**Background**

Integrators who build inspection and security robots need a bare four-flipper tracked robot chassis: radio-controlled, skid-steered, battery-driven. Each fits it out for one customer's site with its own cameras or lidar, so mounting patterns differ from job to job. The sites have stairs, narrow landings, doorways, mud and rain. About 60 a year are wanted.

**Goals**

- Carry 18 kg on a flat top with at least 650 x 350 mm free.
- Drive at 4.5 km/h or more under rated load.
- Climb a 25 degree ramp continuously, and 35 degree stairs with 180 mm risers for a flight at a time.
- Pose the front and rear flippers separately, swing them from level to upright within 5 s, and lift the loaded robot on them from level.
- Work for an hour of mixed driving on one charge.

**Constraints**

- 48 V supply, 2,400 W of motors in all.
- Mass 150 kg without payload.
- Pass a doorway 900 mm clear.
- Turn on the spot, flippers upright, on a landing 1.3 m square.
- Top no higher than 430 mm when driving on the flat.
- Clear a 35 mm cable ramp between the tracks.
- Survive coming down on the flippers off a stair.
- Keep rain, splashes and mud out of the drives and electrics.
- One push on a stop control, reachable from outside, cuts the battery and holds the robot on the stairs. Loss of radio also holds it.
- Charge without opening the robot.

The maker is a small machine builder with its own machining, sheet-metal and welding shops. Foundries, moulders, gear cutters, extruders, heat treaters, platers, printers and electronics assemblers are within reach, as are the usual drive and bearing suppliers.

## Design

**What the stairs and the landing ask**

I expect about 171 kg empty, so the loads use 189 kg with payload, or 1,854 N.

- Ramp, 25 degrees: 1,854 x sin 25 / 2 x 0.107 m = 42 N m per track, about 46 with a tenth for track losses.
- Stairs, 35 degrees: 57 N m, about 63 with losses.
- Standing on level flippers: 927 N per end x 0.315 m = 292 N m per pair.

**Decisions**

1. **Four 80 mm tracks across the doorway.** The hull is 410 mm wide. Main tracks run 222 to 302 mm from the centre plane and flipper tracks 322 to 402. The shaft ends make 855 mm. Tracks of 100 mm would add 80 mm and miss the door at 935.

2. **Wheelbase 607 mm, flipper arms 315 mm.** With flippers upright, the tread corners sweep a 1,175 mm circle. Stair nosings lie 180 / sin 35 = 314 mm apart, so the main tracks alone would at times rest on one. Flippers turned about 10 degrees down make a 1,227 mm run, which always spans three. Arms of 450 mm would ask 417 N m, more than the drive gives.

3. **Weight on the middle rollers.** The three lower rollers a side hold the tread 9 mm below the wheels' tread. On flat ground the robot turns on 250 mm of track, with level flippers clear of the floor.

4. **One motor per side, at opposite corners.** A track motor with gearbox and brake is 257 mm long. Two in line at one end need 515 mm; the hull has 404 inside. So the left track is driven at the front and the right at the rear. One side plate then serves both sides, turned half round.

5. **Chain to a hollow sleeve.** The flipper shaft runs through the wheel axle, so no solid-shaft gearbox can sit in line with it. A 10:1 planetary and a 28/12 chain give 2.55 x 23.3 x 0.92 = 54.7 N m, rated at 54. The planetary alone gives 25.5 continuously, too little for the ramp. At 3,000 rpm, 16 pitches of 42 mm per turn make 5.2 km/h. Main and flipper wheels are keyed to the same sleeve, so the flipper tracks need no drive of their own.

6. **Each flipper pair on one shaft.** Four separate drives would add two reducers, motors and brakes, 9.4 kg each, and 800 W beyond the allowance. The price is that left and right flippers share their angle.

7. **Worm reducer plus a 2:1 spur pair.** The reducer is rated 230 N m, so it cannot carry 292 directly. Through the pair it gives 1.27 x 800 x 0.4 = 406 N m (rated at 400) at 22.5 degrees a second. Its limiter slips at 250 N m, 500 at the shaft, so a hard landing turns the flippers before it overloads the teeth. An encoder on the shaft keeps the angle after a slip. The pinion sits 6 degrees above the axle's level; at axle height the reducer's case would cut into the floor.

8. **A 25 mm flipper shaft in 42CrMo4.** Its ends are 20 mm squares. If one flipper takes all 500 N m, the circle inside the square sees 16T/(πd³) = about 320 MPa in torsion, under the roughly 400 MPa at which this steel yields in shear. Bending and the notches at squares and key seats come on top; they have to be worked out, then tested.

9. **Overhung sleeves on two 6009 bearings, 38 mm apart.** A corner's 464 N acts 172 mm outside the outer bearing, which carries 464 x 210 / 38 = 2.6 kN. A landing that slips the limiter on one flipper, 500 / 0.315 = 1.6 kN, makes it 8.8 kN, still under its static rating of about 14 kN.

10. **Lantern wheels.** Sixteen pins between two discs drive the track's lugs, and mud can fall out through the cage. A solid toothed drum would pack.

11. **Welded steel hull.** A 2 mm S235 tub makes floor and end walls; 3 mm S355 side plates close it, with 6 mm doublers at the bearings. Welded 6061 would be lighter, but it loses about half its strength beside the welds, which is where brackets and bearings load it. Steel costs mass, as the check shows.

12. **Battery low, electrics above.** The 14 kg pack stands on the floor in the middle, with the drivers on a shelf over it. The 1.5 mm lid has a flat, undrilled top, 771 x 420 mm, since every integrator's pattern differs.

13. **Track tension by sliding rollers.** The upper rollers slide 60 mm in slots, which takes up 18 mm of main track. They are clamped from outside; the jack screw that lifts them is turned from above, with the lid off. The flipper idlers slide in slots in their plates.

**Power, stopping and cables**

- Battery, plug, 80 A fuse, stop switch, contactor and fuse block feed four drivers. Full motor output is 2,400 / 48 = 50 A before losses.
- The stop switch's second contact drops the contactor and all four spring brakes. A track brake holds 6 x 23.3 = 140 N m against 57.
- A chopper burns what the motors send back downhill when the battery is full or cut off, but only in short spells: 25 degrees at full speed returns up to 1,854 x sin 25 x 1.44 m/s = 1.1 kW, and its resistor takes 100 W steadily. Long descents need a larger resistor or a lower speed.
- Motor, brake and encoder leads pass through grommets in shelf and ledges. No wire enters a flipper.

**Making, at 60 robots a year**

- *Hull plates, tub, brackets, flipper plates, lid:* laser cut, bent where needed. Hull parts are welded in a jig; each axle's housing and reducer seats are then machined in one set-up, before powder coating.
- *Track wheels:* 480 a year, sand cast in A356 and machined. That is few for a die, and welding each from discs, hub and pins is slow.
- *Rollers and idlers:* turned from acetal.
- *Sleeves, journals, upper roller and tip axles:* turned C45. The lower roller axles, which are welded in, are turned 42CrMo4. This can crack beside the weld, so preheating and weld procedure must be proved before release.
- *Gears and pinions:* hobbed 42CrMo4, bought at about 30 HRC.
- *Bearing housings and plate hubs:* turned 6061.
- *Bought:* tracks, motors, reducers, gearboxes, brakes, chains, sprockets, bearings, seals, battery, drivers, switchgear, fasteners.

**Assembly and service**

1. Weld, machine and coat the hull.
2. Fit the charging inlet, then housings, sleeves, gears and flipper shafts.
3. Fit the stop switch and battery gauge, then flipper drives, track drives and chains. The reducers' screws go in through plugged holes in the side plates.
4. Slide each main track on together with its wheels and rollers, on a carrier plate.
5. Add flippers and their tracks, then set the tension.
6. Fit battery and shelf; plug in the battery last; close the lid.

For service, the battery is unplugged and the chains are oiled through holes in the shelf. Changing the battery means taking the shelf out.

**Check against the brief**

- Payload 18 kg: to be tested. Spread evenly, it sags the lid about 2.4 mm (0.10 q b⁴ / E t³), onto the highest cable, 2 mm below. The lid needs a stiffener or that cable a lower run; small feet need a spreader plate.
- Flat top: met, 771 x 420 mm less the edge bends, against 650 x 350.
- Speed: met, 5.2 km/h against 4.5.
- Ramp: torque met, 54 N m against 46. Climbing continuously isn't shown: the drives' heat in the closed hull has to be worked out and tested.
- Stairs: torque met for short spells, 63 N m against a 110 peak; motor heating to be tested.
- Flippers: posing met, by pairs, 4 s to upright against 5. Lifting: 400 N m against 292 once moving; from rest the worms need an efficiency of 292 / (1.27 x 800) = 0.29, which the supplier has to confirm.
- One hour: to be tested. The pack's 1.44 kWh allows 1.4 kW on average.
- 48 V and 2,400 W: met, 2 x 800 + 2 x 400.
- Mass: **missed**. Hull 106.5, sleeves with wheels 25.6 and flippers 38.4 make about 171 kg, 14% over. Question to the buyer: may it weigh that, plus the second chains asked for under Stop? If not, at least 21 kg and what they add must come out, first from the hull and flipper plates, and their strength on a landing has to be worked out afresh.
- Doorway: met, 855 mm of 900.
- Landing: met, 1,175 mm of 1,300.
- Top height: met, 387 mm of 430.
- Cable ramp: met, 44 mm against 35 under the side plates, the lowest point.
- Landing on the flippers: to be tested.
- Rain and mud: to be tested. Seals, gaskets and drain valves are fitted, but an integrator's holes in the lid need sealing.
- Stop: **missed**. One push on the rear wall's knob cuts the battery and closes all four brakes, but the track brakes act through the chains, so a broken chain frees its side. Each side needs a second chain beside the first, on sprockets with two rows far enough apart for separate chains, so that one still holds when the other breaks; the room at the track bracket and on the gearbox shaft, the load on that shaft and the added mass have to be worked out. Radio loss: missed likewise, since the control board must close the same brakes; that it does so is to be tested.
- Charging closed: met, by the rear inlet.

Still open: both flipper pairs folded inward would collide, and only the controller prevents it. It needs an interlock that also works when an encoder fails. Fitting the endless tracks needs fixtures.

The model below still has one chain a side, its full 171 kg and a lid that sags onto a cable; I have drawn none of these changes yet. I won't release it for building until the second chains are in, the loaded lid clears the cables and the buyer has accepted the mass or it is down to 150 kg.

design.py (build123d, millimetres) builds the pieces and their assembly, and ends with product, the parts list, where each made piece names the folder of its shop programs. Its other words: bodies: what moves as one, the first standing still; joins: how the copies of a body hold; joints: a tree, each at 0 in the pose drawn; stops: copies that meet at the end of a range; couples: gears, screws, belts and cables; cables: drawn only; order: each copy with the way it comes from, and how far; show: about six seconds of the product at work; carries: the load of its use; yearly: how many are made in a year; spec: the ratings, loads, sizes and flows of such a product; drives: what moves each axis; tools: tool points with their payload. Part 1 of 4:

FILE: design.py
"""Four-flipper tracked robot chassis.

Hull coordinates: x forward, y left, z up, from the middle between the two axles. The rear half is
the front half turned half round, so each end drives one track and its own pair of flippers.
Round pieces are sections of (diameter, z) or (diameter, z, chamfer), revolved about z.
"""
import math
from collections import defaultdict

from build123d import *


# ---------------------------------------------------------------- axes and pose
WHEELBASE = 607
AXLE_X = WHEELBASE / 2
ARM = 315  # flipper pivot to tip idler
FRONT_DOWN, REAR_DOWN = 43.4, 39.2  # flipper angles below the hull's level
MAIN_Y, FLIPPER_Y = 262, 362  # middle planes of the tracks

# ---------------------------------------------------------------- hull
WALL_Y, SIDE_T = 205, 3
INSIDE_Y = WALL_Y - SIDE_T
SIDE_X, SIDE_LOW, HULL_TOP = 383, -71, 247.5
TOE_X, TOE_TOP = 386, 8  # the side plate's lower corners stand further out
BELLY_LOW, BELLY_X, BELLY_SLOPE = -90, 155, 40  # the side plate reaches down round the road axles
TUB_X, TUB_LOW, TUB_T = 382, -68, 2
END_X, FLOOR = TUB_X - TUB_T, TUB_LOW + TUB_T
LID_L, LID_W, LID_T, LID_SKIRT, LID_TOP = 771, 420, 1.5, 27, 253
LID_SCREWS_Y, LID_SCREW_Z = (-175, 0, 175), 236
GASKET_T, GASKET_W, GASKET_INSET = 6, 12, 3  # squeezed by a third
LEDGE_SCREWS_Y, LEDGE_SCREW_Z, LEDGE_SIDE_X = (-152, 0, 152), 158, 324
SPARE_HOLE_X = 68
SHEET_T = 2  # ledges, shelf, tray and straps
LEDGE_X, LEDGE_TOP, LEDGE_DROP, LEDGE_W = 306, 192, 44, 403
SHELF_X, SHELF_W, SHELF_RIM = 324, 376, 20
SHELF_TOP = LEDGE_TOP + SHEET_T
SHELF_SCREW_X, SHELF_SCREWS_Y, SHELF_SLOT = 315, (-50, 50), 4
CROSS_X, CROSS_W, CROSS_H, CROSS_WALL = 100, 20, 50, 2
CROSS_TOP = FLOOR + CROSS_H
BRACKET_T, WORM_BRACKET_TOP, GUSSET_X = 6, 72, 150
WEB_X, WEB_HOLE, WEB_HOLES_Z = 216, 54, (-20, 55, 130)
DOUBLER_T, DOUBLER_TOP, DOUBLER_STRIP = 6, 64, CROSS_TOP + 6
DOUBLER_WINDOW, DOUBLER_WINDOW_AT = (64, 28), (52, -38)
DOUBLER_Y = INSIDE_Y - DOUBLER_T
SPOT_FACE = 0.5  # the seats of housings and reducers are bored and faced after welding, in one set-up
ACCESS_PLUG, ACCESS_CLEAR = (16, 20, 1.5), 20  # a driver's way to the reducer's screws: hole, rim and lip of its plug, and the doubler's hole
DRAINS, DRAIN_HOLE = [(350, 20), (0, 186)], 8
WELD_RELIEF = 4  # corners that clear a bend or a bead
BATTERY_L, BATTERY_W, BATTERY_H = 176, 340, 185
TRAY_RIM, PAD_T, PAD_W, PAD_SQUEEZE = 30, 8, 15, 2.6
BATTERY_LOW = FLOOR + SHEET_T + PAD_T - PAD_SQUEEZE
BATTERY_TOP = BATTERY_LOW + BATTERY_H
STRAP_Y, STRAP_W = 72, 30
RIVET_NUT_HOLE, RIVET_NUT_HEAD = 9, 1.5
STRAP_FOOT = CROSS_TOP + RIVET_NUT_HEAD
CLEAR = {3: 3.4, 4: 4.5, 5: 5.5, 6: 6.6, 8: 9}  # clearance holes
CLINCH_HOLE = {3: 4.2, 4: 5.4, 5: 6.4}
PITCH = {3: 0.5, 4: 0.7, 5: 0.8, 6: 1, 8: 1.25, 12: 1.75, 45: 1.5}

# Rear wall: (y, z)
STOP_AT, STOP_HOLE, STOP_SCREWS, STOP_TRAVEL = (125, 84), 29, 51, 6
GAUGE_AT, GAUGE_HOLE = (31, 83), (58.5, 28.5)
INLET_AT, INLET_SCREWS = (80, 8), 40
INLET_HOLE = 20.5  # for a round two-pole DC socket, which takes no mains plug
PANEL_GASKET, PANEL_GASKET_GAP = 1, 0.8  # under gauge and inlet: free and squeezed
STOP_SEAL = (32, 2)  # O-ring in the switch's face
AERIAL_D, AERIAL_T = 40, 5  # on the left wall, over its rear spare hole

# ---------------------------------------------------------------- tracks, wheels and rollers
TRACK_W, BELT_T, CORD = 80, 8, 3  # the cords lie CORD above the inner face
TRACK_PITCH, MAIN_PITCHES, FLIPPER_PITCHES = 42, 45, 27
CLEAT_ROOT, CLEAT_TOP, CLEAT_H, CLEAT_W = 20, 13, 13, 78
NOTCH_W, NOTCH_DEEP, NOTCH_STEP = 8, 6.5, 20.5
RIB_W, RIB_H, RIB_STEP, RIBS = 3, 1, 5, 4
LUG_L, LUG_W, LUG_H, LUG_TAPER = 23, 33, 22, 19  # along and across the track at the root; the slope of its flanks
WHEEL_D, WHEEL_W, DISC_T = 208, 60, 5
PIN_D, PIN_CIRCLE, PINS = 12, 184, 16
HUB_D, HUB_L = 60, 68
DISC_ROOT, DISC_FLAT_D, CAST_R = 8, 156, 3  # the discs thicken toward the hub
GUIDE_FACE, GUIDE_FOOT, GUIDE_PLAY = (182, 192), (176, 195), 1.5  # a bead inside each disc, below the pins' crests, guides the lugs
DISC_HOLE, DISC_HOLE_CIRCLE, DISC_HOLES = 4, 168, 2
ROLLER_D, ROLLER_W, ROLLER_HUB, ROLLER_HUB_L = 88, 54, 42, 19
GROOVE_D, GROOVE_MOUTH, GROOVE_FLAT = 42, 36, 20
DISH_D, DISH_STEPS = 76, ((42, 1), (53, 2))  # rings sunk into a roller's face: outside, and (inside, depth) of each
IDLER_D, IDLER_W, IDLER_HUB_L = 94, 60, 8
CARRIERS_X, CARRIER_Z = (-74, 74), 87
CARRIER_LOW, CARRIER_HIGH, CARRIER_BORE = 65, 125, 8.5  # the carriers' travel takes up 18 of track
CARRIER_TRAVEL = CARRIER_HIGH - CARRIER_LOW
TENSION_T, TENSION_W, TENSION_H, TENSION_TIE = 12, 26, 146, 20
SLOT_SEAL, SLOT_SEAL_W, SLOT_SEAL_GROOVE = 2.5, 16, (3.4, 1.9)  # O-ring round each slot: cord, width of its oval, groove
JACK_SCREW, JACK_L, JACK_LUG, JACK_LUG_Z = 6, 100, (30, 16), 150
ROADS_X, ROAD_Z = (-125, 0, 125), -69
ROLLER_Y = MAIN_Y - ROLLER_W / 2 - ROLLER_HUB_L  # inboard end of a roller
ROLLER_L = ROLLER_HUB_L + ROLLER_W
IDLER_L = IDLER_W + 2 * IDLER_HUB_L
SMALL_BORE, SMALL_OD, SMALL_W = 15, 32, 9  # bearing 6002
STUB_D, STUB_SHOULDER, STUB_COLLAR, STUB_PILOT, TIP_FOOT = 14.98, 20, 26, 12, 24
ROLLER_BORE, ROLLER_SUNK, ROLLER_TIGHT = 28, 2, 0.1
SHIM, END_PLAY = (15, 21, 1), 0.3  # DIN 988; it keeps the end washer off the bearing's outer ring
STUB_L = ROLLER_Y - WALL_Y + ROLLER_L - ROLLER_SUNK + SHIM[2] + END_PLAY
AXLE_TAP = (8, 20, 24)  # thread, tapped depth, drilled depth

# ---------------------------------------------------------------- sleeves and housings
BIG_BORE, BIG_OD, BIG_W, BIG_GAP = 45, 75, 16, 22  # two bearings 6009
BIG_SUNK = 4  # the outer one stands back, so that the sleeve's lead-in ends 3 before the seal's lip
HOUSING_D, HOUSING_NOSE, HOUSING_FLANGE, HOUSING_FLANGE_T = 90, 9, 118, 12
HOUSING_CIRCLE, HOUSING_SCREWS, SPIGOT_PLAY = 104, 6, 0.1
BEARINGS_L = BIG_SUNK + 2 * BIG_W + BIG_GAP
SEAL = (60, 80, 8)  # DIN 3760
NEEDLE = (25, 32, 20)  # HK2520
SHAFT_SEAL = (25, 32, 4)
SLEEVE_BORE, SLEEVE_SEAT, SLEEVE_SLIP, RING_D = 30, 45.01, 44.96, 52
SLEEVE_NUT_D, SLEEVE_NUT_T, SLEEVE_THREAD_L, SLEEVE_RELIEF = 65, 10, 11.5, (42.8, 3)
BIG_SEAT, NEEDLE_SEAT = BIG_OD - 0.03, NEEDLE[1] - 0.04  # press fits
NEEDLE_SEATS = (NEEDLE[2] + 1, NEEDLE[2] + SHAFT_SEAL[2] + 2)  # their depths, inboard and outboard
SPROCKET_L = 26
MAIN_HUB_Y, FLIPPER_HUB_Y = (y + WHEEL_W / 2 - HUB_L for y in (MAIN_Y, FLIPPER_Y))
CIRCLIP_Y, CIRCLIP_T, CIRCLIP_GROOVE = FLIPPER_HUB_Y + HUB_L + END_PLAY, 1.75, (42.5, 1.85)  # DIN 471
SLEEVE_END = 398
IDLE_START = INSIDE_Y - BEARINGS_L - SLEEVE_NUT_T - 1
DRIVEN_START = IDLE_START - SPROCKET_L
# DIN 6885 keys for the 25 shaft; the sleeves take them too, as their wall is too thin for a 14 x 9
KEY_W, KEY_H, KEY_SUNK, KEY_PROUD, KEY_PLAY = 8, 7, 4, 3.3, 0.02
SHORT_KEY_L, KEY_L, LONG_KEY_L = 25, 50, 80
PIVOT_BORE, PIVOT_OD, PIVOT_W = 55, 80, 13  # sealed bearing 6911 under each inner plate
PIVOT_CLIP, PIVOT_GROOVE = 2.5, (83.5, 2.65)  # DIN 472
PIVOT_Y = FLIPPER_HUB_Y - PIVOT_W
JOURNAL_L, JOURNAL_D = FLIPPER_HUB_Y - MAIN_HUB_Y - HUB_L, PIVOT_BORE + 0.01
PLATE_HUB_D, PLATE_HUB_FLANGE, PLATE_HUB_LIP, PLATE_HUB_END = 88, 112, (74, 2.5), 19  # its lip's bore and thickness; its end, from the bearing's shoulder
PLATE_HUB_CIRCLE, PLATE_HUB_SCREWS = 100, 6

# ---------------------------------------------------------------- flippers
PLATE_T, PLATE_GAP, PLATE_R = 6, 86, 76
INNER_Y, OUTER_Y = FLIPPER_Y - PLATE_GAP / 2 - PLATE_T, FLIPPER_Y + PLATE_GAP / 2
PLATE_SHOULDER, PLATE_NECK, PLATE_TIP, PLATE_TIP_R = (266, 44), (278, 33), (348, 26), 8
CHEVRONS, CHEVRON_W = ((114, 37), (166, 33)), 7.5  # (point, half span)
SLOT_X, SLOT_L, SLOT_W = 311, 50, 8.5
BRIDGES_X, BRIDGE_T, BRIDGE_W, BRIDGE_SCREWS = (186, 228), 12, 50, 34
BRIDGE_TAP = (6, 17, 21)
WINDOW = (28, 48)
FLANGE_D, FLANGE_T, FLANGE_CIRCLE, FLANGE_SCREW = 72, 4, 57, 6
FLANGE_BOSS, BOSS_FLATS, BOSS_PLAY = 44, 34, 0.25  # the flats drive the outer plate
FLANGE_Y = OUTER_Y + PLATE_T
SHAFT_D, SHAFT_END, SHAFT_THREAD = 25, 427.5, 12
SQUARE, SQUARE_PILOT, SQUARE_FROM, SQUARE_TO, SQUARE_PLAY = 20, 20.5, 399, 414.7, 0.05

# ---------------------------------------------------------------- drives, all of them
MODULE, GEAR_TEETH, PINION_TEETH, BACKLASH = 3, 40, 20, 0.2
GEAR_FACE, GEAR_HUB_L, PINION_FACE, GEAR_HUB = 30, 14, 32, 48
GEAR_Y = IDLE_START - 2  # outboard face of the gear
GEAR_HOLES, GEAR_HOLE_D, GEAR_HOLE_CIRCLE = 8, 21, 74
GEAR_BORE, SET_SCREW, GEAR_SET_Z = 25.02, 6, GEAR_FACE + 5
GEAR_CENTRES, GEAR_LEAN = MODULE * (GEAR_TEETH + PINION_TEETH) / 2, 6  # the pinion stands higher, so that the reducer clears the floor
WORM_X, WORM_Z = AXLE_X - GEAR_CENTRES * math.cos(math.radians(GEAR_LEAN)), GEAR_CENTRES * math.sin(math.radians(GEAR_LEAN))
# Double worm reducer, NMRV 030/063. Each stage: centre distance, ratio, case from the wheel's axis (plain sides, worm side), width, worm
WORM = dict(centres=63, ratio=40, side=72, back=102, wide=103, worm=27)
FIRST_WORM = dict(centres=30, ratio=10, side=40, back=57, wide=56, worm=20)
FIRST_WORM_UP, FIRST_WORM_FLANGE = 145, 55  # its middle above the output; the motor's face from that middle
WORM_Y, WORM_FACE, WORM_SPIGOT, WORM_CIRCLE, WORM_SCREWS = 86, 110, 80, 95, (45, 90, 225, 270)  # mounting face
HOLLOW_D, HOLLOW_L, LIMITER_D, LIMITER_L = 40, 112, 60, 16  # the hollow output, and the torque limiter's springs and nut
PINION_Y = GEAR_Y - (GEAR_FACE + PINION_FACE) / 2  # inboard face of the pinion
PINION_COLLAR, PINION_SHANK, PINION_SHANK_D, END_WASHER = 35, 100, 24.99, (8.4, 32, 4)
CHAIN_PITCH, CHAIN_ROLLER, CHAIN_LINKS, BIG_TEETH, SMALL_TEETH = 12.7, 8.51, 42, 28, 12  # ISO 606 08B-1
CHAIN_Y, CHAIN_LEAN = 128, 97  # plane of the chain, and the way from the axle to the gearbox
TRACK_BRACKET_Y, CHAIN_TAKE_UP, FORK_W, FORK_DEEP = 103, 6, 64, 36
MOTOR_PLATE, MOTOR_PLATE_SCREWS = (122, 92, 6), (100, 64)
TRACK_BOX_Y = TRACK_BRACKET_Y - MOTOR_PLATE[2]
ENCODER_D, ENCODER_HUB, ENCODER_BORE, ENCODER_L, ENCODER_SET_Z = 81.5, 56, 40, 18, 14
ENCODER_GAP, ENCODER_SCREWS, READER_TURN = 1, (17, 28), 35  # the gap is set with a shim, in the reader's slots
# Gearbox: body, length, screw circle, screw, spigot, shaft, shaft length, key
TRACK_BOX = dict(d=80, long=90, circle=70, screw=6, spigot=60, shaft=20, reach=36, key=6, ratio=10)
# Spring brakes: body, length, screw circle, screw, spacer sleeve, friction flange, disc, hub, hub's length, bore, key
TRACK_BRAKE = dict(d=87, long=42.3, circle=72, screw=4, sleeve=8, flange=6, disc=6, hub=24, hub_l=18, bore=14, key=5)
FLIPPER_BRAKE = dict(d=56, long=32, circle=48, screw=3, sleeve=5.5, flange=3, disc=5, hub=14, hub_l=10, bore=8, key=2)
TRACK_MOTOR = dict(d=80, long=125, thick=8, circle=90, screw=5, spigot=70, shaft=19, reach=30, key=6, outlet=85, brake=TRACK_BRAKE)
FLIPPER_MOTOR = dict(d=60, long=94, thick=7, circle=70, screw=4, spigot=50, shaft=14, reach=24, key=5, outlet=54, brake=FLIPPER_BRAKE)

# ---------------------------------------------------------------- electrics on the shelf, all of them
# (x, y) of each unit, its case, its screws from its middle, and its keyed plugs as (side along x, y, width)
WIRE_Z, RUNS_Z = SHELF_TOP + 18, [SHELF_TOP + 38 + 5 * k for k in range(4)]  # terminals' height, and those of the upper cable runs
TRACK_DRIVER = dict(at=(180, -85), case=(96, 126, 44), screws=[(x, y) for x in (-36, 36) for y in (-69, 69)],
                    plugs={"supply": (-1, 39, 18), "command": (-1, 57, 11), "phases": (1, 0, 18), "hall": (1, 14, 8)})
FLIPPER_DRIVER = dict(at=(200, 60), case=(68, 96, 34), screws=[(0, -54), (0, 54)],
                      plugs={"command": (-1, -40, 11), "supply": (-1, -24, 16), "phases": (-1, 8, 14), "hall": (-1, 20, 8)})
CHOPPER = dict(at=(-165, -155), case=(120, 56, 40), screws=[(-66, -20), (66, 20)], plugs={"bus": (1, 0, 16), "hot": (1, -18, 8)})
FUSE_BLOCK = dict(at=(0, 0), case=(56, 136, 32), screws=[(-20, 74), (20, -74)])
MAIN_FUSE = dict(at=(-30, 159), case=(76, 26, 30), screws=[(-20, 19), (20, -19)])
CONTACTOR = dict(at=(-55, 103), case=(44, 36, 44), screws=[(-12, -24), (-12, 24)])
CONTROL_FUSE = dict(at=(-68, 63), case=(36, 16, 26), screws=[(-24, 0), (24, 0)])
CONVERTER = dict(at=(72, -5), case=(50, 60, 28), screws=[(0, -36), (0, 36)])
RECEIVER = dict(at=(-72, 5), case=(28, 44, 24), screws=[(0, -28), (0, 28)])
FOOT_T = 3
BOARD_AT, BOARD, BOARD_R, BOARD_SCREWS, BOARD_LIFT = (25, -140), (160, 80, 1.6), 3, (75, 70, 3, 2), 10  # screws: steps and numbers
# Plugs on the board: name -> (x, y) of the middle of the pins
BOARD_PLUGS = {"supply": (58, -32), "stop": (38, -32), "front track brake": (14, -32), "front flipper brake": (-13, -32), "contactor": (-28, -32),
               "rear flipper brake": (-43, -32), "rear track brake": (-58, -32), "rear track": (-60, 32), "rear flipper": (-41, 32), "rear encoder": (-24.5, 32),
               "receiver": (-11.5, 32), "chopper": (10, 32), "front encoder": (24.5, 32), "front flipper": (41, 32), "front track": (60, 32)}
SOCKET_AT, CHARGE_AT = (66, 128), (-55, -30)  # on the battery
HAND_HOLE, OIL_HOLE, OIL_HOLE_AT = (90, 60), 50, (275, 135)  # in the shelf, over the battery's plug and over each chain
CLIPS_X, CLIP_Y, CLIP_Z = (-300, -200), -75, 5  # the charging lead's clips on the floor
MOTOR_WAY, FLIPPER_WAY = (287, -78), (120, 75)  # grommets in the shelf
STOP_WAY, GAUGE_WAY, SENSOR_WAY = (348, -STOP_AT[0]), (348, -GAUGE_AT[0]), (352, 80)  # grommets in the ledges
GROMMET = (35, 28, 42, 2.2)  # hole, bore, rim and its thickness: plugs and lugs pass through

LOW = (Align.CENTER, Align.CENTER, Align.MIN)
HIGH = (Align.CENTER, Align.CENTER, Align.MAX)


# ================================================================ shared sketches and features
def polar(r, degrees):
    return r * math.cos(math.radians(degrees)), r * math.sin(math.radians(degrees))


def chamfered(points):
    """A closed section's (diameter, z) corners, with those that name a chamfer cut back."""
    out = []
    for before, point, after in zip(points[-1:] + points[:-1], points, points[1:] + points[:1]):
        if len(point) == 2:
            out.append(point)
            continue
        for other in (before, after):
            dr, dz = (other[0] - point[0]) / 2, other[1] - point[1]
            share = point[2] / math.hypot(dr, dz)
            out.append((point[0] + 2 * dr * share, point[1] + dz * share))
    return out


def section(points):
    """Half the section of a round piece, to be revolved about z."""
    with BuildSketch(Plane.XZ, mode=Mode.PRIVATE) as half:
        Polygon(*[(d / 2, z) for d, z in chamfered(points)], align=None)
    return half.sketch


def ring_section(bore, outside, long, edge=0.5):
    return [(bore, 0, edge), (outside, 0, edge), (outside, long, edge), (bore, long, edge)]


def blind_thread(d, tapped, drilled):
    """A blind tapped hole that runs down from z = 0 and ends in the drill's point."""
    core = round(d - PITCH[d] + 0.01, 1)
    with BuildPart(mode=Mode.PRIVATE) as hole:
        revolve(section([(0, 0), (d, 0), (d, -tapped), (core, -tapped), (core, -drilled), (0, -drilled - 0.3 * core)]), Axis.Z)
    return hole.part


def channel(plane, wide, deep, thick):
    """Section of a sheet with both edges bent down: its back lies at y = 0, its inside radius is one thickness."""
    with BuildSketch(plane, mode=Mode.PRIVATE) as bent:
        RectangleRounded(wide, 3 * deep, 2 * thick, align=(Align.CENTER, Align.MAX))
        with Locations((0, -thick)):
            RectangleRounded(wide - 2 * thick, 3 * deep, thick, align=(Align.CENTER, Align.MAX), mode=Mode.SUBTRACT)
        Rectangle(wide, deep, align=(Align.CENTER, Align.MAX), mode=Mode.INTERSECT)
    return bent.sketch


def keyway(bore, wide=KEY_W, proud=KEY_PROUD, turn=0):
    """A hub's keyway, toward +x."""
    with BuildSketch(mode=Mode.PRIVATE) as way:
        Rectangle(bore / 2 + proud, wide + KEY_PLAY, rotation=turn, align=(Align.MIN, Align.CENTER))
    return way.sketch


def key_seat(d, z, long, turn=0, wide=KEY_W, sunk=KEY_SUNK):
    """The round-ended outline of a key, on the floor of its seat in a shaft along z."""
    out = Vector(*polar(1, turn))
    with BuildSketch(Plane(out * (d / 2 - sunk) + Vector(0, 0, z), x_dir=(0, 0, 1), z_dir=out), mode=Mode.PRIVATE) as seat:
        SlotOverall(long, wide)
    return seat.sketch


class Loop:
    """The path of a track or chain round circles (x, y, r), counter-clockwise, from the -x side of the first."""

    def __init__(self, circles):
        self.circles = circles
        pairs = list(zip(circles, circles[1:] + circles[:1]))
        gaps = [math.dist(a[:2], b[:2]) for a, b in pairs]
        self.leave = [math.atan2(b[1] - a[1], b[0] - a[0]) - math.acos((a[2] - b[2]) / gap) for (a, b), gap in zip(pairs, gaps)]
        self.runs = [math.sqrt(gap**2 - (a[2] - b[2]) ** 2) for (a, b), gap in zip(pairs, gaps)]
        self.wraps = [(self.leave[k] - self.leave[k - 1]) % math.tau for k in range(len(circles))]
        self.length = sum(self.runs) + sum(wrap * c[2] for wrap, c in zip(self.wraps, circles))

    def at(self, s):
        """The place s along the path: its x points outward, its y along the path."""
        s = (s + (math.pi - self.leave[-1]) % math.tau * self.circles[0][2]) % self.length
        for (x, y, r), leave, wrap, run in zip(self.circles, self.leave, self.wraps, self.runs):
            if s <= wrap * r + run:
                turn = leave - max(wrap - s / r, 0)
                return Pos(x, y) * Rot(0, 0, math.degrees(turn)) * Pos(r, max(s - wrap * r, 0))
            s -= wrap * r + run

    def face(self, offset):
        """The area inside the path, grown by offset."""
        spot = lambda c, turn: (c[0] + (c[2] + offset) * math.cos(turn), c[1] + (c[2] + offset) * math.sin(turn))
        with BuildSketch(mode=Mode.PRIVATE) as area:
            with BuildLine():
                for c, after, leave, wrap in zip(self.circles, self.circles[1:] + self.circles[:1], self.leave, self.wraps):
                    ThreePointArc(spot(c, leave - wrap), spot(c, leave - wrap / 2), spot(c, leave))
                    Line(spot(c, leave), spot(after, leave))
            make_face()
        return area.sketch


MAIN_LOOP = Loop([(-AXLE_X, 0, WHEEL_D / 2 + CORD), *[(x, ROAD_Z, ROLLER_D / 2 + CORD) for x in (ROADS_X[0], ROADS_X[-1])],
                  (AXLE_X, 0, WHEEL_D / 2 + CORD), *[(x, CARRIER_Z, ROLLER_D / 2 + CORD) for x in CARRIERS_X[::-1]]])
FLIPPER_LOOP = Loop([(0, 0, WHEEL_D / 2 + CORD), (ARM, 0, IDLER_D / 2 + CORD)])
MAIN_PHASE, FLIPPER_PHASE = 0.23, 0.65  # where the first cleat lies, in pitches


def cleat_places(loop, pitches, phase):
    return [loop.at((k + phase) * loop.length / pitches) for k in range(pitches)]


def pitch_radius(teeth):
    return CHAIN_PITCH / 2 / math.sin(math.pi / teeth)


def chain_centres():
    """The distance at which the chain's links just close round both sprockets, and the slant of its runs."""
    centres = 100
    for _ in range(10):
        slant = math.asin((pitch_radius(BIG_TEETH) - pitch_radius(SMALL_TEETH)) / centres)
        wrapped = BIG_TEETH * (0.5 + slant / math.pi) + SMALL_TEETH * (0.5 - slant / math.pi)
        centres = (CHAIN_LINKS - wrapped) * CHAIN_PITCH / 2 / math.cos(slant)
    return centres, math.degrees(slant)


CHAIN_CENTRES, CHAIN_SLANT = chain_centres()
CHAIN_RUN = CHAIN_CENTRES * math.cos(math.radians(CHAIN_SLANT)) / CHAIN_PITCH  # in pitches
TRACK_BOX_X, TRACK_BOX_Z = AXLE_X + polar(CHAIN_CENTRES, CHAIN_LEAN)[0], polar(CHAIN_CENTRES, CHAIN_LEAN)[1]
PLATE_SCREWS = [(i * MOTOR_PLATE_SCREWS[0] / 2, j * MOTOR_PLATE_SCREWS[1] / 2) for i in (-1, 1) for j in (-1, 1)]
TRACK_BRACKET_TOP = TRACK_BOX_Z + MOTOR_PLATE[1] / 2
READER = Pos(AXLE_X, 0) * Rot(0, 0, READER_TURN) * Pos(ENCODER_D / 2 + ENCODER_GAP, 0)  # the middle of the reader's face
READER_HOLES = [tuple((READER * Pos(ENCODER_SCREWS[0], side * ENCODER_SCREWS[1] / 2)).position)[:2] for side in (-1, 1)]
WORM_HOLES = [polar(WORM_CIRCLE / 2, a) for a in WORM_SCREWS]
ACCESS_HOLES = [(WORM_X + x, WORM_Z + z) for x, z in WORM_HOLES]
HOUSING_HOLES = [polar(HOUSING_CIRCLE / 2, k * 360 / HOUSING_SCREWS) for k in range(HOUSING_SCREWS)]


# ================================================================ hull
def housing_holes():
    with BuildSketch(mode=Mode.PRIVATE) as holes:
        with Locations((-AXLE_X, 0), (AXLE_X, 0)):
            Circle(HOUSING_D / 2)
            with Locations(*HOUSING_HOLES):
                Circle(CLEAR[6] / 2)
    return holes.sketch


def make_side_plate():
    """Serves both sides, turned half round."""
    with BuildPart() as plate:
        with BuildSketch() as flat:
            half = [(BELLY_X, BELLY_LOW), (BELLY_X + BELLY_SLOPE, SIDE_LOW), (TOE_X, SIDE_LOW), (TOE_X, TOE_TOP - 4), (SIDE_X, TOE_TOP), (SIDE_X, HULL_TOP)]
            Polygon(*half, *[(-x, z) for x, z in half[::-1]], align=None)
            fillet(flat.vertices(), 2)
            add(housing_holes(), mode=Mode.SUBTRACT)
            with Locations(*[(x, (CARRIER_LOW + CARRIER_HIGH) / 2) for x in CARRIERS_X]):  # the slots tension the main track
                SlotCenterToCenter(CARRIER_TRAVEL, CARRIER_BORE, rotation=90, mode=Mode.SUBTRACT)
            with Locations(*ACCESS_HOLES):
                Circle(ACCESS_PLUG[0] / 2, mode=Mode.SUBTRACT)
            with Locations(*[(x, ROAD_Z) for x in ROADS_X]):
                Circle(STUB_PILOT / 2 + 0.1, mode=Mode.SUBTRACT)
            with Locations(*[(x, LEDGE_SCREW_Z) for x in (-LEDGE_SIDE_X, SPARE_HOLE_X, LEDGE_SIDE_X)]):
                Circle(CLEAR[5] / 2, mode=Mode.SUBTRACT)
        extrude(amount=SIDE_T)
    return plate.part


def make_doubler():
    """Backs a side plate where the housings and road axles bend it. Its inner face lies on z = 0."""
    with BuildPart() as doubler:
        with BuildSketch():
            half = [(END_X - WELD_RELIEF, FLOOR), (END_X, FLOOR + WELD_RELIEF), (END_X, DOUBLER_TOP), (AXLE_X, DOUBLER_TOP), (AXLE_X, 15), (WEB_X, 15), (GUSSET_X, DOUBLER_STRIP)]
            Polygon(*half, *[(-x, z) for x, z in half[::-1]], align=None)
            with GridLocations(WHEELBASE, 0, 2, 1):
                Circle(DOUBLER_TOP)
            add(housing_holes(), mode=Mode.SUBTRACT)
            with Locations(*[(side * DOUBLER_WINDOW_AT[0], DOUBLER_WINDOW_AT[1]) for side in (-1, 1)]):
                SlotOverall(*DOUBLER_WINDOW, mode=Mode.SUBTRACT)
            with Locations(*ACCESS_HOLES):
                Circle(ACCESS_CLEAR / 2, mode=Mode.SUBTRACT)
        extrude(amount=DOUBLER_T)
        with GridLocations(WHEELBASE, 0, 2, 1):
            Cylinder(HOUSING_FLANGE / 2 + 0.5, SPOT_FACE, align=LOW, mode=Mode.SUBTRACT)
    return doubler.part


def make_tension_bar():
    """The nut of both carrier screws, which are worked from outside. It hangs on its jack screw, and seals their slots wherever it stands."""
    wide, deep = SLOT_SEAL_GROOVE
    with BuildPart() as bar:
        with BuildSketch() as flat:
            Rectangle(CARRIERS_X[1] - CARRIERS_X[0], TENSION_TIE)
            with Locations(*[(x, 0) for x in CARRIERS_X]):
                Rectangle(TENSION_W, TENSION_H)
            fillet(flat.vertices(), 6)
        extrude(amount=TENSION_T)
        with Locations(*[(x, 0) for x in CARRIERS_X]):
            Hole(8 / 2)
        with Locations(Plane((0, TENSION_TIE / 2, TENSION_T / 2), z_dir=(0, 1, 0))):
            Hole(JACK_SCREW / 2, TENSION_TIE)
        with BuildSketch(Plane.XY.offset(TENSION_T)):
            with Locations(*[(x, 0) for x in CARRIERS_X]):
                SlotCenterToCenter(2 * CARRIER_TRAVEL, SLOT_SEAL_W + wide, rotation=90)
                SlotCenterToCenter(2 * CARRIER_TRAVEL, SLOT_SEAL_W - wide, rotation=90, mode=Mode.SUBTRACT)
        extrude(amount=-deep, mode=Mode.SUBTRACT)
    return bar.part


def make_jack_lug():
    """Welded to a side plate along y = 0, from below. The tension bar's jack screw hangs in it."""
    with BuildPart() as lug:
        with BuildSketch() as flat:
            Rectangle(*JACK_LUG, align=(Align.CENTER, Align.MIN))
            fillet(flat.vertices().group_by(Axis.Y)[-1], 5)
        extrude(amount=BRACKET_T)
        with Locations((0, TENSION_T / 2)):
            Hole(CLEAR[JACK_SCREW] / 2)
    return lug.part


def both_ends(spots):
    return [(way * x, way * y) for way in (1, -1) for x, y in spots]


def make_tub():
    """Floor and both end walls, bent from one sheet."""
    with BuildPart() as tub:
        extrude(channel(Plane((0, 0, TUB_LOW), x_dir=(1, 0, 0), z_dir=(0, 1, 0)), 2 * TUB_X, HULL_TOP - TUB_LOW, TUB_T), INSIDE_Y, both=True)
        with BuildSketch(Plane.YZ):
            with Locations(*[(y, LID_SCREW_Z) for y in LID_SCREWS_Y]):
                Circle(RIVET_NUT_HOLE / 2)
            with Locations(*[(y, LEDGE_SCREW_Z) for y in LEDGE_SCREWS_Y]):
                Circle(CLEAR[5] / 2)
        extrude(amount=TUB_X, both=True, mode=Mode.SUBTRACT)
        with BuildSketch(Plane.YZ):
            with Locations(STOP_AT):
                Circle(STOP_HOLE / 2)
                with GridLocations(STOP_SCREWS, 0, 2, 1):
                    Circle(CLEAR[4] / 2)
            with Locations(GAUGE_AT):
                Rectangle(*GAUGE_HOLE)
            with Locations(INLET_AT):
                Circle(INLET_HOLE / 2)
                with GridLocations(INLET_SCREWS, 0, 2, 1):
                    Circle(CLEAR[3] / 2)
        extrude(amount=-TUB_X, mode=Mode.SUBTRACT)
        with Locations(*[(x, y, FLOOR) for x, y in both_ends(DRAINS)]):
            Hole(DRAIN_HOLE / 2, TUB_T)
    return tub.part


def make_cross_member():
    with BuildPart() as member:
        with BuildSketch(Plane.XZ):
            RectangleRounded(CROSS_W, CROSS_H, 2 * CROSS_WALL)
            RectangleRounded(CROSS_W - 2 * CROSS_WALL, CROSS_H - 2 * CROSS_WALL, CROSS_WALL, mode=Mode.SUBTRACT)
        extrude(amount=DOUBLER_Y, both=True)
        with Locations(*[(0, y, CROSS_H / 2) for y in (-STRAP_Y, STRAP_Y)]):
            Hole(RIVET_NUT_HOLE / 2, 2 * CROSS_WALL)
    return member.part


WALL_CORNER = [(END_X - WELD_RELIEF, FLOOR), (END_X, FLOOR + WELD_RELIEF)]


def make_track_bracket():
    """A fork that takes the track drive from above. It is welded to floor, end wall and web, which box it in with the side plate."""
    top = TRACK_BRACKET_TOP
    with BuildPart() as bracket:
        with BuildSketch():
            Polygon((WEB_X, FLOOR), *WALL_CORNER, (END_X, LEDGE_TOP - LEDGE_DROP - 8), (TRACK_BOX_X + MOTOR_PLATE[0] / 2, top), (WEB_X, top), align=None)
            with Locations((TRACK_BOX_X, TRACK_BOX_Z - FORK_DEEP)):
                RectangleRounded(FORK_W, 2 * MOTOR_PLATE[1], 6, align=(Align.CENTER, Align.MIN), mode=Mode.SUBTRACT)
            with Locations((AXLE_X, 0)):  # the sleeve's nut goes through here, and the encoder ring turns before it
                Circle(ENCODER_D / 2 + 1.5, mode=Mode.SUBTRACT)
        extrude(amount=BRACKET_T)
        with Locations(*[(TRACK_BOX_X + x, TRACK_BOX_Z + z) for x, z in PLATE_SCREWS]):
            Hole(8 / 2)
        with Locations(*READER_HOLES):
            Hole(3 / 2)
    return bracket.part


WEB_IN = TRACK_BRACKET_Y + BRACKET_T


def make_web():
    """Ties the track bracket's inner edge to floor and side plate. Its x runs across the hull."""
    cut, top = WELD_RELIEF, TRACK_BRACKET_TOP - 6
    with BuildPart() as web:
        with BuildSketch():
            Polygon((WEB_IN, FLOOR + cut), (WEB_IN + cut, FLOOR), (DOUBLER_Y - cut, FLOOR), (DOUBLER_Y, FLOOR + cut), (DOUBLER_Y, 20), (INSIDE_Y, 26),
                    (INSIDE_Y, top), (WEB_IN, top), align=None)
            with Locations(*[((WEB_IN + DOUBLER_Y) / 2, z) for z in WEB_HOLES_Z]):
                Circle(WEB_HOLE / 2, mode=Mode.SUBTRACT)
        extrude(amount=SHEET_T)
    return web.part


def make_motor_plate():
    """Screwed to the track gearbox on the bench. Its slots tension the chain."""
    with BuildPart() as plate:
        with BuildSketch():
            RectangleRounded(*MOTOR_PLATE[:2], 6)
            Circle(TRACK_BOX["spigot"] / 2 + 0.1, mode=Mode.SUBTRACT)
            with Locations(*PLATE_SCREWS):
                SlotCenterToCenter(CHAIN_TAKE_UP, CLEAR[8], rotation=90, mode=Mode.SUBTRACT)
        extrude(amount=MOTOR_PLATE[2])
        with Locations(*corners(TRACK_BOX)):
            Hole(CLEAR[TRACK_BOX["screw"]] / 2)
    return plate.part


def make_worm_bracket():
    """A beam from cross member to end wall that carries the worm reducer. The gear's hub stands in it."""
    near, high, ring = CROSS_X + CROSS_W / 2, WORM_BRACKET_TOP, GEAR_HUB / 2 + 18
    with BuildPart() as bracket:
        with BuildSketch():
            Polygon((near, CROSS_TOP), (near, FLOOR), *WALL_CORNER, (END_X, -24), (AXLE_X + ring + 4, -12), (AXLE_X + ring / 2, ring), (WORM_X + 60, ring + 4),
                    (WORM_X + 30, high), (WORM_X - 30, high), (GUSSET_X - 8, high - 30), align=None)
            with Locations((AXLE_X, 0)):
                Circle(GEAR_HUB / 2 + 2, mode=Mode.SUBTRACT)
        extrude(amount=BRACKET_T)
        with Locations((WORM_X, WORM_Z)):
            Hole(WORM_SPIGOT / 2)
            Cylinder(WORM_FACE / 2 + 1, SPOT_FACE, align=LOW, mode=Mode.SUBTRACT)
        with Locations(*ACCESS_HOLES):
            Hole(CLEAR[8] / 2)
    return bracket.part


def make_gusset():
    """Props the worm bracket against the gears' force. Its x runs across the hull."""
    near, cut, high = WORM_Y - SPOT_FACE + BRACKET_T, WELD_RELIEF, WORM_BRACKET_TOP - 34
    with BuildPart() as gusset:
        with BuildSketch():
            Polygon((near, FLOOR + cut), (near + cut, FLOOR), (DOUBLER_Y - cut, FLOOR), (DOUBLER_Y, FLOOR + cut), (DOUBLER_Y, CROSS_TOP),
                    (near + 10, high), (near, high), align=None)
        extrude(amount=SIDE_T)
    return gusset.part


TRAY_W = BATTERY_W + 4 * SHEET_T


def make_battery_tray():
    with BuildPart() as tray:
        extrude(channel(Plane((0, 0, 0), x_dir=(0, 1, 0), z_dir=(-1, 0, 0)), TRAY_W, TRAY_RIM, SHEET_T), BATTERY_L / 2, both=True)
        with BuildSketch():
            RectangleRounded(BATTERY_L - 10 - 2 * PAD_W, BATTERY_W - 10 - 2 * PAD_W, 8)
        extrude(amount=SHEET_T, mode=Mode.SUBTRACT)
    return tray.part


def make_battery_pad():
    with BuildPart() as pad:
        with BuildSketch():
            RectangleRounded(BATTERY_L - 6, BATTERY_W - 6, 5)
            RectangleRounded(BATTERY_L - 6 - 2 * PAD_W, BATTERY_W - 6 - 2 * PAD_W, 5, mode=Mode.SUBTRACT)
        extrude(amount=PAD_T)
    return pad.part


STRAP_IN, STRAP_H, STRAP_END = BATTERY_L / 2 + 0.7, BATTERY_TOP - STRAP_FOOT, CROSS_X + CROSS_W / 2


def make_battery_strap():
    """A hat that draws the battery down onto its pad; its feet lie on z = 0."""
    t = SHEET_T
    with BuildPart() as strap:
        with BuildSketch(Plane.XZ) as hat:
            half = [(STRAP_IN, STRAP_H), (STRAP_IN, 0), (STRAP_END, 0), (STRAP_END, t), (STRAP_IN + t, t), (STRAP_IN + t, STRAP_H + t)]
            Polygon(*half, *[(-x, z) for x, z in half[::-1]], align=None)
            for corners, radius in (((half[0], half[4]), t), ((half[1], half[5]), 2 * t)):
                fillet([v for v in hat.vertices() if any(math.dist((abs(v.X), v.Y), c) < 0.01 for c in corners)], radius)
        extrude(amount=STRAP_W / 2, both=True)
        with Locations((-CROSS_X, 0, t), (CROSS_X, 0, t)):
            Hole(CLEAR[6] / 2, t)
    return strap.part


def make_lid():
    """Its top lies on z = 0. The end skirts lap over the side skirts."""
    bend = 2 * LID_T
    with BuildPart() as lid:
        extrude(channel(Plane.YZ, LID_W, LID_SKIRT, LID_T), LID_L / 2 - bend, both=True)
        extrude(channel(Plane.XZ, LID_L, LID_SKIRT, LID_T), LID_W / 2 - bend, both=True)
        with Locations((0, 0, -bend - 0.5)):
            with GridLocations(LID_L - LID_T, 0, 2, 1):
                Box(LID_T, LID_W, LID_SKIRT - bend - 0.5, align=HIGH)
            with GridLocations(0, LID_W - LID_T, 1, 2):
                Box(LID_L - bend - 0.6, LID_T, LID_SKIRT - bend - 0.5, align=HIGH)
        with BuildSketch(Plane.YZ):
            with Locations(*[(y, LID_SCREW_Z - LID_TOP) for y in LID_SCREWS_Y]):
                Circle(CLEAR[6] / 2)
        extrude(amount=LID_L / 2, both=True, mode=Mode.SUBTRACT)
    return lid.part


def make_lid_gasket():
    with BuildPart() as gasket:
        with BuildSketch():
            RectangleRounded(LID_L - 2 * GASKET_INSET + 1, LID_W - 2 * GASKET_INSET, 1)
            RectangleRounded(LID_L - 2 * (GASKET_INSET + GASKET_W), LID_W - 2 * (GASKET_INSET + GASKET_W), 5, mode=Mode.SUBTRACT)
        extrude(amount=GASKET_T)
    return gasket.part


def make_ledge():
    """Screwed to an end wall, it carries the shelf. Its top lies on z = 0."""
    bend = 2 * SHEET_T
    with BuildPart() as ledge:
        extrude(channel(Plane.XZ, 2 * END_X, LEDGE_DROP, SHEET_T), LEDGE_W / 2 - bend, both=True)
        split(bisect_by=Plane.YZ.offset(LEDGE_X))
        extrude(channel(Plane.YZ.offset(LEDGE_X), LEDGE_W, LEDGE_DROP, SHEET_T), END_X - bend - LEDGE_X, dir=(1, 0, 0))
        with Locations(Plane.YZ.offset(END_X)):
            with Locations(*[(y, LEDGE_SCREW_Z - LEDGE_TOP) for y in LEDGE_SCREWS_Y]):
                Hole(CLINCH_HOLE[5] / 2, SHEET_T)
        with Locations(Plane.XZ):
            with Locations((LEDGE_SIDE_X, LEDGE_SCREW_Z - LEDGE_TOP)):
                Cylinder(CLINCH_HOLE[5] / 2, LEDGE_W, mode=Mode.SUBTRACT)
        for spots, d in (([(SHELF_SCREW_X, y) for y in SHELF_SCREWS_Y], CLINCH_HOLE[5]), ([STOP_WAY, GAUGE_WAY, SENSOR_WAY], GROMMET[0])):
            with Locations(*spots):
                Hole(d / 2, SHEET_T)
    return ledge.part


def unit_screws(unit):
    return [(unit["at"][0] + x, unit["at"][1] + y) for x, y in unit["screws"]]


SINGLE_UNITS = {"Fuse block": FUSE_BLOCK, "Main fuse": MAIN_FUSE, "Control fuse": CONTROL_FUSE, "Contactor": CONTACTOR, "Converter": CONVERTER,
                "Receiver": RECEIVER, "Braking chopper": CHOPPER}
UNIT_SCREWS = both_ends(unit_screws(TRACK_DRIVER) + unit_screws(FLIPPER_DRIVER)) + [spot for unit in SINGLE_UNITS.values() for spot in unit_screws(unit)]
BOARD_HOLES = [tuple(spot.position)[:2] for spot in GridLocations(*BOARD_SCREWS)]
BOARD_POSTS = [(BOARD_AT[0] + x, BOARD_AT[1] + y) for x, y in BOARD_HOLES]
SHELF_SCREWS = both_ends([(SHELF_SCREW_X, y) for y in SHELF_SCREWS_Y])
SHELF_WAYS = both_ends([MOTOR_WAY, FLIPPER_WAY])


def make_shelf():
    """Carries the electrics. The battery is unplugged and the chains are oiled through it. Its underside lies on z = 0."""
    with BuildPart() as shelf:
        extrude(channel(Plane((0, 0, 0), x_dir=(0, 1, 0), z_dir=(-1, 0, 0)), SHELF_W, SHELF_RIM, SHEET_T), SHELF_X, both=True)
        with BuildSketch():
            with Locations(SOCKET_AT):
                RectangleRounded(*HAND_HOLE, 15)
            for spots, d in ((UNIT_SCREWS, CLINCH_HOLE[4]), (BOARD_POSTS, CLINCH_HOLE[3]), (SHELF_WAYS, GROMMET[0]), (both_ends([OIL_HOLE_AT]), OIL_HOLE)):
                with Locations(*spots):
                    Circle(d / 2)
            with Locations(*SHELF_SCREWS):  # slots, for the welded hull's length
                SlotCenterToCenter(SHELF_SLOT, CLEAR[5])
        extrude(amount=SHEET_T, mode=Mode.SUBTRACT)
    return shelf.part


def make_control_board():
    with BuildPart() as board:
        with BuildSketch():
            RectangleRounded(*BOARD[:2], BOARD_R)
            with Locations(*BOARD_HOLES):
                Circle(3.2 / 2, mode=Mode.SUBTRACT)
        extrude(amount=BOARD[2])
    return board.part


# ================================================================ bought: tracks
def make_cleat():
    """One bar of four tread blocks, and the lug under it. The cord line runs along y, x points outward."""
    foot, top = BELT_T - CORD, BELT_T - CORD + CLEAT_H
    with BuildPart(mode=Mode.PRIVATE) as cleat:
        with BuildSketch() as bar:
            Polygon((foot - 3, -CLEAT_ROOT / 2), (foot - 1, -CLEAT_ROOT / 2), (top, -CLEAT_TOP / 2), (top, CLEAT_TOP / 2), (foot - 1, CLEAT_ROOT / 2), (foot - 3, CLEAT_ROOT / 2), align=None)
            fillet(bar.vertices().group_by(Axis.X)[-1], 1.5)
        extrude(amount=CLEAT_W / 2, both=True)
        with BuildSketch(Plane.XZ):
            with Locations(*[(top, k * NOTCH_STEP) for k in (-1, 0, 1)]):
                SlotOverall(2 * NOTCH_DEEP, NOTCH_W)
        extrude(amount=CLEAT_ROOT, both=True, mode=Mode.SUBTRACT)
        with BuildSketch(Plane((0.5 - CORD, 0, 0), x_dir=(0, 1, 0), z_dir=(-1, 0, 0))):
            Rectangle(LUG_L, LUG_W)
        extrude(amount=LUG_H + 0.5, taper=LUG_TAPER)
    return cleat.part


def track(loop, pitches, phase):
    """A bought endless track, moulded round and on aramid cords, as it lies on its wheels."""
    step, cleat = loop.length / pitches, make_cleat()
    ribs = [loop.at((k + phase + 0.5) * step + (j - (RIBS - 1) / 2) * RIB_STEP) * Pos(BELT_T - CORD, 0) for k in range(pitches) for j in range(RIBS)]
    with BuildPart() as belt:
        with BuildSketch():
            add(loop.face(BELT_T - CORD))
            with Locations(*ribs):
                Polygon((-1, -RIB_W / 2 - 0.5), (RIB_H, -RIB_W / 2 + 0.5), (RIB_H, RIB_W / 2 - 0.5), (-1, RIB_W / 2 + 0.5), align=None)
            add(loop.face(-CORD), mode=Mode.SUBTRACT)
        extrude(amount=TRACK_W / 2, both=True)
        add(Compound([place * solid for place in cleat_places(loop, pitches, phase) for solid in cleat.solids()]), clean=False)
    return belt.part


def make_main_track():
    return track(MAIN_LOOP, MAIN_PITCHES, MAIN_PHASE)


def make_flipper_track():
    return track(FLIPPER_LOOP, FLIPPER_PITCHES, FLIPPER_PHASE)


# ================================================================ wheels and rollers
CAGE_LOW, CAGE_HIGH = HUB_L - WHEEL_W + DISC_T, HUB_L - DISC_T  # the discs' inner faces
DISC_SPOTS = [polar(DISC_HOLE_CIRCLE / 2, 180 / PINS + k * 360 / DISC_HOLES) for k in range(DISC_HOLES)]
TRACK_WHEEL = [(BIG_BORE, 0, 0.8), (HUB_D, 0, 0.8), (HUB_D, HUB_L - WHEEL_W), (WHEEL_D, HUB_L - WHEEL_W, 0.8), (WHEEL_D, HUB_L, 0.8), (BIG_BORE, HUB_L, 0.8)]


def lug_half(d):
    """Half a lug's width where it crosses that diameter of a wheel."""
    return LUG_W / 2 - (WHEEL_D - d) / 2 * math.tan(math.radians(LUG_TAPER))


def cage_room(outside):
    """The room between a wheel's discs, out to that diameter: the casting's core."""
    taper = DISC_ROOT - DISC_T
    with BuildPart(mode=Mode.PRIVATE) as room:
        with BuildSketch(Plane.XZ) as ring:
            Polygon((HUB_D / 2, CAGE_LOW + taper), (DISC_FLAT_D / 2, CAGE_LOW), (outside / 2, CAGE_LOW),
                    (outside / 2, CAGE_HIGH), (DISC_FLAT_D / 2, CAGE_HIGH), (HUB_D / 2, CAGE_HIGH - taper), align=None)
            fillet(ring.vertices().group_by(Axis.X)[0], 2 * CAST_R)
        revolve(axis=Axis.Z)
        with PolarLocations(PIN_CIRCLE / 2, PINS):
            Cylinder(PIN_D / 2, HUB_L, align=LOW, mode=Mode.SUBTRACT)
        fillet(room.edges().filter_by(GeomType.CIRCLE).filter_by(lambda edge: abs(edge.radius - PIN_D / 2) < 0.01), CAST_R)
        for side, disc in ((-1, CAGE_LOW), (1, CAGE_HIGH)):
            face = [(d, (CAGE_LOW + CAGE_HIGH) / 2 + side * (lug_half(d) + GUIDE_PLAY)) for d in GUIDE_FACE]
            revolve(section([(GUIDE_FOOT[0], disc), *face, (GUIDE_FOOT[1], disc)][::side]), Axis.Z, mode=Mode.SUBTRACT)
    return room.part


def make_track_wheel():
    """A lantern wheel, cast in one piece: its pins drive the track's lugs."""
    with BuildPart() as wheel:
        revolve(section(TRACK_WHEEL), Axis.Z)
        add(cage_room(WHEEL_D + 2), mode=Mode.SUBTRACT)
        extrude(keyway(BIG_BORE), HUB_L, mode=Mode.SUBTRACT)
        with Locations(*DISC_SPOTS):
            Hole(DISC_HOLE / 2)
    return wheel.part


def spool(d, wide, before, after):
    """A roller's outside: hub, rim, the groove for the lugs, rim, and a second hub if it has one."""
    middle, end = before + wide / 2, before + wide
    rims = [(d, before, 1.5), (d, middle - GROOVE_MOUTH / 2), (GROOVE_D, middle - GROOVE_FLAT / 2), (GROOVE_D, middle + GROOVE_FLAT / 2), (d, middle + GROOVE_MOUTH / 2), (d, end, 1.5)]
    return [(ROLLER_HUB, 0, 0.5), (ROLLER_HUB, before), *rims] + ([(ROLLER_HUB, end), (ROLLER_HUB, end + after, 0.5)] if after else [])


def seats(long, sunk=0):
    """A roller's inside, from the top: a press seat for a 6002 at each end. Each bearing is also shut in between its seat's floor and the axle's stop."""
    seat, bore = SMALL_OD - ROLLER_TIGHT, ROLLER_BORE
    return [(seat, long, 0.5), (seat, long - sunk - SMALL_W), (bore, long - sunk - SMALL_W), (bore, SMALL_W), (seat, SMALL_W), (seat, 0, 0.5)]

ROLLER = spool(ROLLER_D, ROLLER_W, ROLLER_HUB_L, 0) + seats(ROLLER_L, ROLLER_SUNK)
IDLER = spool(IDLER_D, IDLER_W, IDLER_HUB_L, IDLER_HUB_L) + seats(IDLER_L)


def make_roller():
    with BuildPart() as roller:
        revolve(section(ROLLER), Axis.Z)
        for inside, deep in DISH_STEPS:
            with BuildSketch(Plane.XY.offset(ROLLER_L)):
                Circle(DISH_D / 2)
                Circle(inside / 2, mode=Mode.SUBTRACT)
            extrude(amount=-deep, mode=Mode.SUBTRACT)
    return roller.part


def make_tip_idler():
    with BuildPart() as idler:
        revolve(section(IDLER), Axis.Z)
    return idler.part


# A roller's axle from the wall outward: a carrier axle is hollow for its screw, a road axle has a pilot and is welded
STUB = [(STUB_COLLAR, 0, 0.3), (STUB_COLLAR, ROLLER_Y - WALL_Y - 2, 0.5), (STUB_SHOULDER, ROLLER_Y - WALL_Y - 2), (STUB_SHOULDER, ROLLER_Y - WALL_Y),
        (STUB_D, ROLLER_Y - WALL_Y), (STUB_D, STUB_L, 0.6)]
CARRIER_AXLE = [(CARRIER_BORE, 0, 0.3), *STUB, (CARRIER_BORE, STUB_L, 0.3)]
ROAD_AXLE = [(0, 0.5 - SIDE_T), (STUB_PILOT, 0.5 - SIDE_T, 0.5), (STUB_PILOT, 0), *STUB, (0, STUB_L)]
# The tip axle and its spacer are clamped between the plates, on feet that span the slots
TIP_COLLAR = (PLATE_GAP - IDLER_L) / 2
TIP_L = TIP_COLLAR + IDLER_L + END_PLAY
TIP_SPACER_L = PLATE_GAP - TIP_L
TIP_AXLE = [(0, 0), (TIP_FOOT, 0, 0.4), (TIP_FOOT, TIP_COLLAR - 1.5, 0.3), (STUB_SHOULDER, TIP_COLLAR - 1.5), (STUB_SHOULDER, TIP_COLLAR),
            (STUB_D, TIP_COLLAR), (STUB_D, TIP_L, 0.6), (0, TIP_L)]
TIP_SPACER = [(CARRIER_BORE, 0, 0.3), (STUB_SHOULDER, 0, 0.3), (STUB_SHOULDER, 1.2), (TIP_FOOT, 1.2, 0.3), (TIP_FOOT, TIP_SPACER_L), (CARRIER_BORE, TIP_SPACER_L)]


def make_carrier_axle():
    with BuildPart() as axle:
        revolve(section(CARRIER_AXLE), Axis.Z)
    return axle.part


def make_road_axle():
    with BuildPart() as axle:
        revolve(section(ROAD_AXLE), Axis.Z)
        with Locations((0, 0, STUB_L)):
            add(blind_thread(*AXLE_TAP), mode=Mode.SUBTRACT)
    return axle.part


def make_tip_axle():
    with BuildPart() as axle:
        revolve(section(TIP_AXLE), Axis.Z)
        with Locations((0, 0, TIP_L), Rot(180, 0, 0)):
            add(blind_thread(*AXLE_TAP), mode=Mode.SUBTRACT)
    return axle.part


def make_tip_spacer():
    with BuildPart() as spacer:
        revolve(section(TIP_SPACER), Axis.Z)
    return spacer.part


# ================================================================ sleeves and housings; z = 0 is the side plate's inner face
HOUSING_FACE = SPOT_FACE - DOUBLER_T  # its flange is bedded on the doubler with sealant
HOUSING_BACK, OUTER_SEAT, INNER_SEAT = HOUSING_FACE - HOUSING_FLANGE_T, -BIG_SUNK - BIG_W, BIG_W - BEARINGS_L
HOUSING = [(HOUSING_D, -BEARINGS_L, 1), (HOUSING_D, HOUSING_BACK), (HOUSING_FLANGE, HOUSING_BACK, 0.5), (HOUSING_FLANGE, HOUSING_FACE, 0.5),
           (HOUSING_D - SPIGOT_PLAY, HOUSING_FACE), (HOUSING_D - SPIGOT_PLAY, HOUSING_NOSE, 1), (SEAL[1], HOUSING_NOSE, 0.8), (SEAL[1], 0.5), (BIG_SEAT, 0.5, 0.5),
           (BIG_SEAT, OUTER_SEAT), (68, OUTER_SEAT), (68, INNER_SEAT), (BIG_SEAT, INNER_SEAT), (BIG_SEAT, -BEARINGS_L, 0.8)]


def make_bearing_housing():
    with BuildPart() as housing:
        revolve(section(HOUSING), Axis.Z)
        with Locations(*HOUSING_HOLES):
            Hole(6 / 2, -HOUSING_BACK)
    return housing.part


def sleeve_section(start):
    a, b = start - INSIDE_Y, SLEEVE_END - INSIDE_Y
    collar, clip = MAIN_HUB_Y - INSIDE_Y, CIRCLIP_Y - INSIDE_Y
    thread, (relief, seat) = a + SLEEVE_THREAD_L, (SLEEVE_RELIEF[0], a + SLEEVE_THREAD_L + SLEEVE_RELIEF[1])
    outside = [(BIG_BORE, a, 1), (BIG_BORE, thread), (relief, thread), (relief, seat), (SLEEVE_SEAT, seat), (SLEEVE_SEAT, -BIG_SUNK), (RING_D, -BIG_SUNK), (RING_D, 0.8 - BIG_SUNK),
               (SEAL[0] - 3, 0.8 - BIG_SUNK), (SEAL[0], 3.8 - BIG_SUNK), (SEAL[0], collar, 0.5), (SLEEVE_SLIP, collar), (SLEEVE_SLIP, clip), (CIRCLIP_GROOVE[0], clip),
               (CIRCLIP_GROOVE[0], clip + CIRCLIP_GROOVE[1]), (SLEEVE_SLIP, clip + CIRCLIP_GROOVE[1]), (SLEEVE_SLIP, b, 0.8)]
    shallow, deep = NEEDLE_SEATS
    return outside + [(NEEDLE_SEAT, b, 0.5), (NEEDLE_SEAT, b - deep), (SLEEVE_BORE, b - deep), (SLEEVE_BORE, a + shallow), (NEEDLE_SEAT, a + shallow), (NEEDLE_SEAT, a, 0.5)]


MAIN_KEY = (MAIN_HUB_Y + 6 + LONG_KEY_L / 2, LONG_KEY_L)  # middle and length; it turns the journal too
FLIPPER_KEY = (FLIPPER_HUB_Y + HUB_L / 2, KEY_L)
SPROCKET_KEY_Y = INSIDE_Y - BEARINGS_L - SPROCKET_L / 2
OPEN_SEAT = (SPROCKET_KEY_Y + SHORT_KEY_L / 2 - KEY_L / 2, KEY_L)  # open to the end, so that the key slides in after the bearings


def sleeve(start, sprocket):
    with BuildPart() as tube:
        revolve(section(sleeve_section(start)), Axis.Z)
        for y, long in [MAIN_KEY, FLIPPER_KEY] + [OPEN_SEAT] * sprocket:
            extrude(key_seat(BIG_BORE, y - INSIDE_Y, long), KEY_H, mode=Mode.SUBTRACT)
    return tube.part


def make_driven_sleeve():
    return sleeve(DRIVEN_START, True)


def make_idle_sleeve():
    return sleeve(IDLE_START, False)


BEARING_SPACER = ring_section(BIG_BORE + 0.1, RING_D, BIG_GAP)
JOURNAL_COLLAR = JOURNAL_L - PIVOT_W
JOURNAL = [(BIG_BORE, 0, 0.5), (HUB_D, 0, 0.5), (HUB_D, JOURNAL_COLLAR, 0.3), (JOURNAL_D, JOURNAL_COLLAR), (JOURNAL_D, JOURNAL_L, 0.6), (BIG_BORE, JOURNAL_L, 0.5)]
# The plate hub's z = 0 is the bearing's shoulder
PIVOT_SEAT, PLATE_HUB_FACE = PIVOT_OD - 0.03, INNER_Y + PLATE_T - PIVOT_Y
PLATE_HUB = [(PLATE_HUB_LIP[0], -PLATE_HUB_LIP[1], 0.3), (PLATE_HUB_D - SPIGOT_PLAY, -PLATE_HUB_LIP[1], 0.8), (PLATE_HUB_D - SPIGOT_PLAY, PLATE_HUB_FACE),
             (PLATE_HUB_FLANGE, PLATE_HUB_FACE, 0.5), (PLATE_HUB_FLANGE, PLATE_HUB_END, 0.5), (PIVOT_SEAT, PLATE_HUB_END, 0.6),
             (PIVOT_SEAT, PIVOT_W + PIVOT_GROOVE[1]), (PIVOT_GROOVE[0], PIVOT_W + PIVOT_GROOVE[1]), (PIVOT_GROOVE[0], PIVOT_W), (PIVOT_SEAT, PIVOT_W),
             (PIVOT_SEAT, 0), (PLATE_HUB_LIP[0], 0)]
PLATE_HUB_HOLES = [polar(PLATE_HUB_CIRCLE / 2, k * 360 / PLATE_HUB_SCREWS) for k in range(PLATE_HUB_SCREWS)]


def make_bearing_spacer():
    with BuildPart() as spacer:
        revolve(section(BEARING_SPACER), Axis.Z)
    return spacer.part


def make_journal():
    """Keeps the two wheels apart, and carries the bearing of the flipper's inner plate."""
    with BuildPart() as journal:
        revolve(section(JOURNAL), Axis.Z)
        extrude(keyway(BIG_BORE), JOURNAL_L, mode=Mode.SUBTRACT)
    return journal.part


def make_plate_hub():
    with BuildPart() as hub:
        revolve(section(PLATE_HUB), Axis.Z)
        with Locations(*PLATE_HUB_HOLES):
            Hole(5 / 2)
    return hub.part
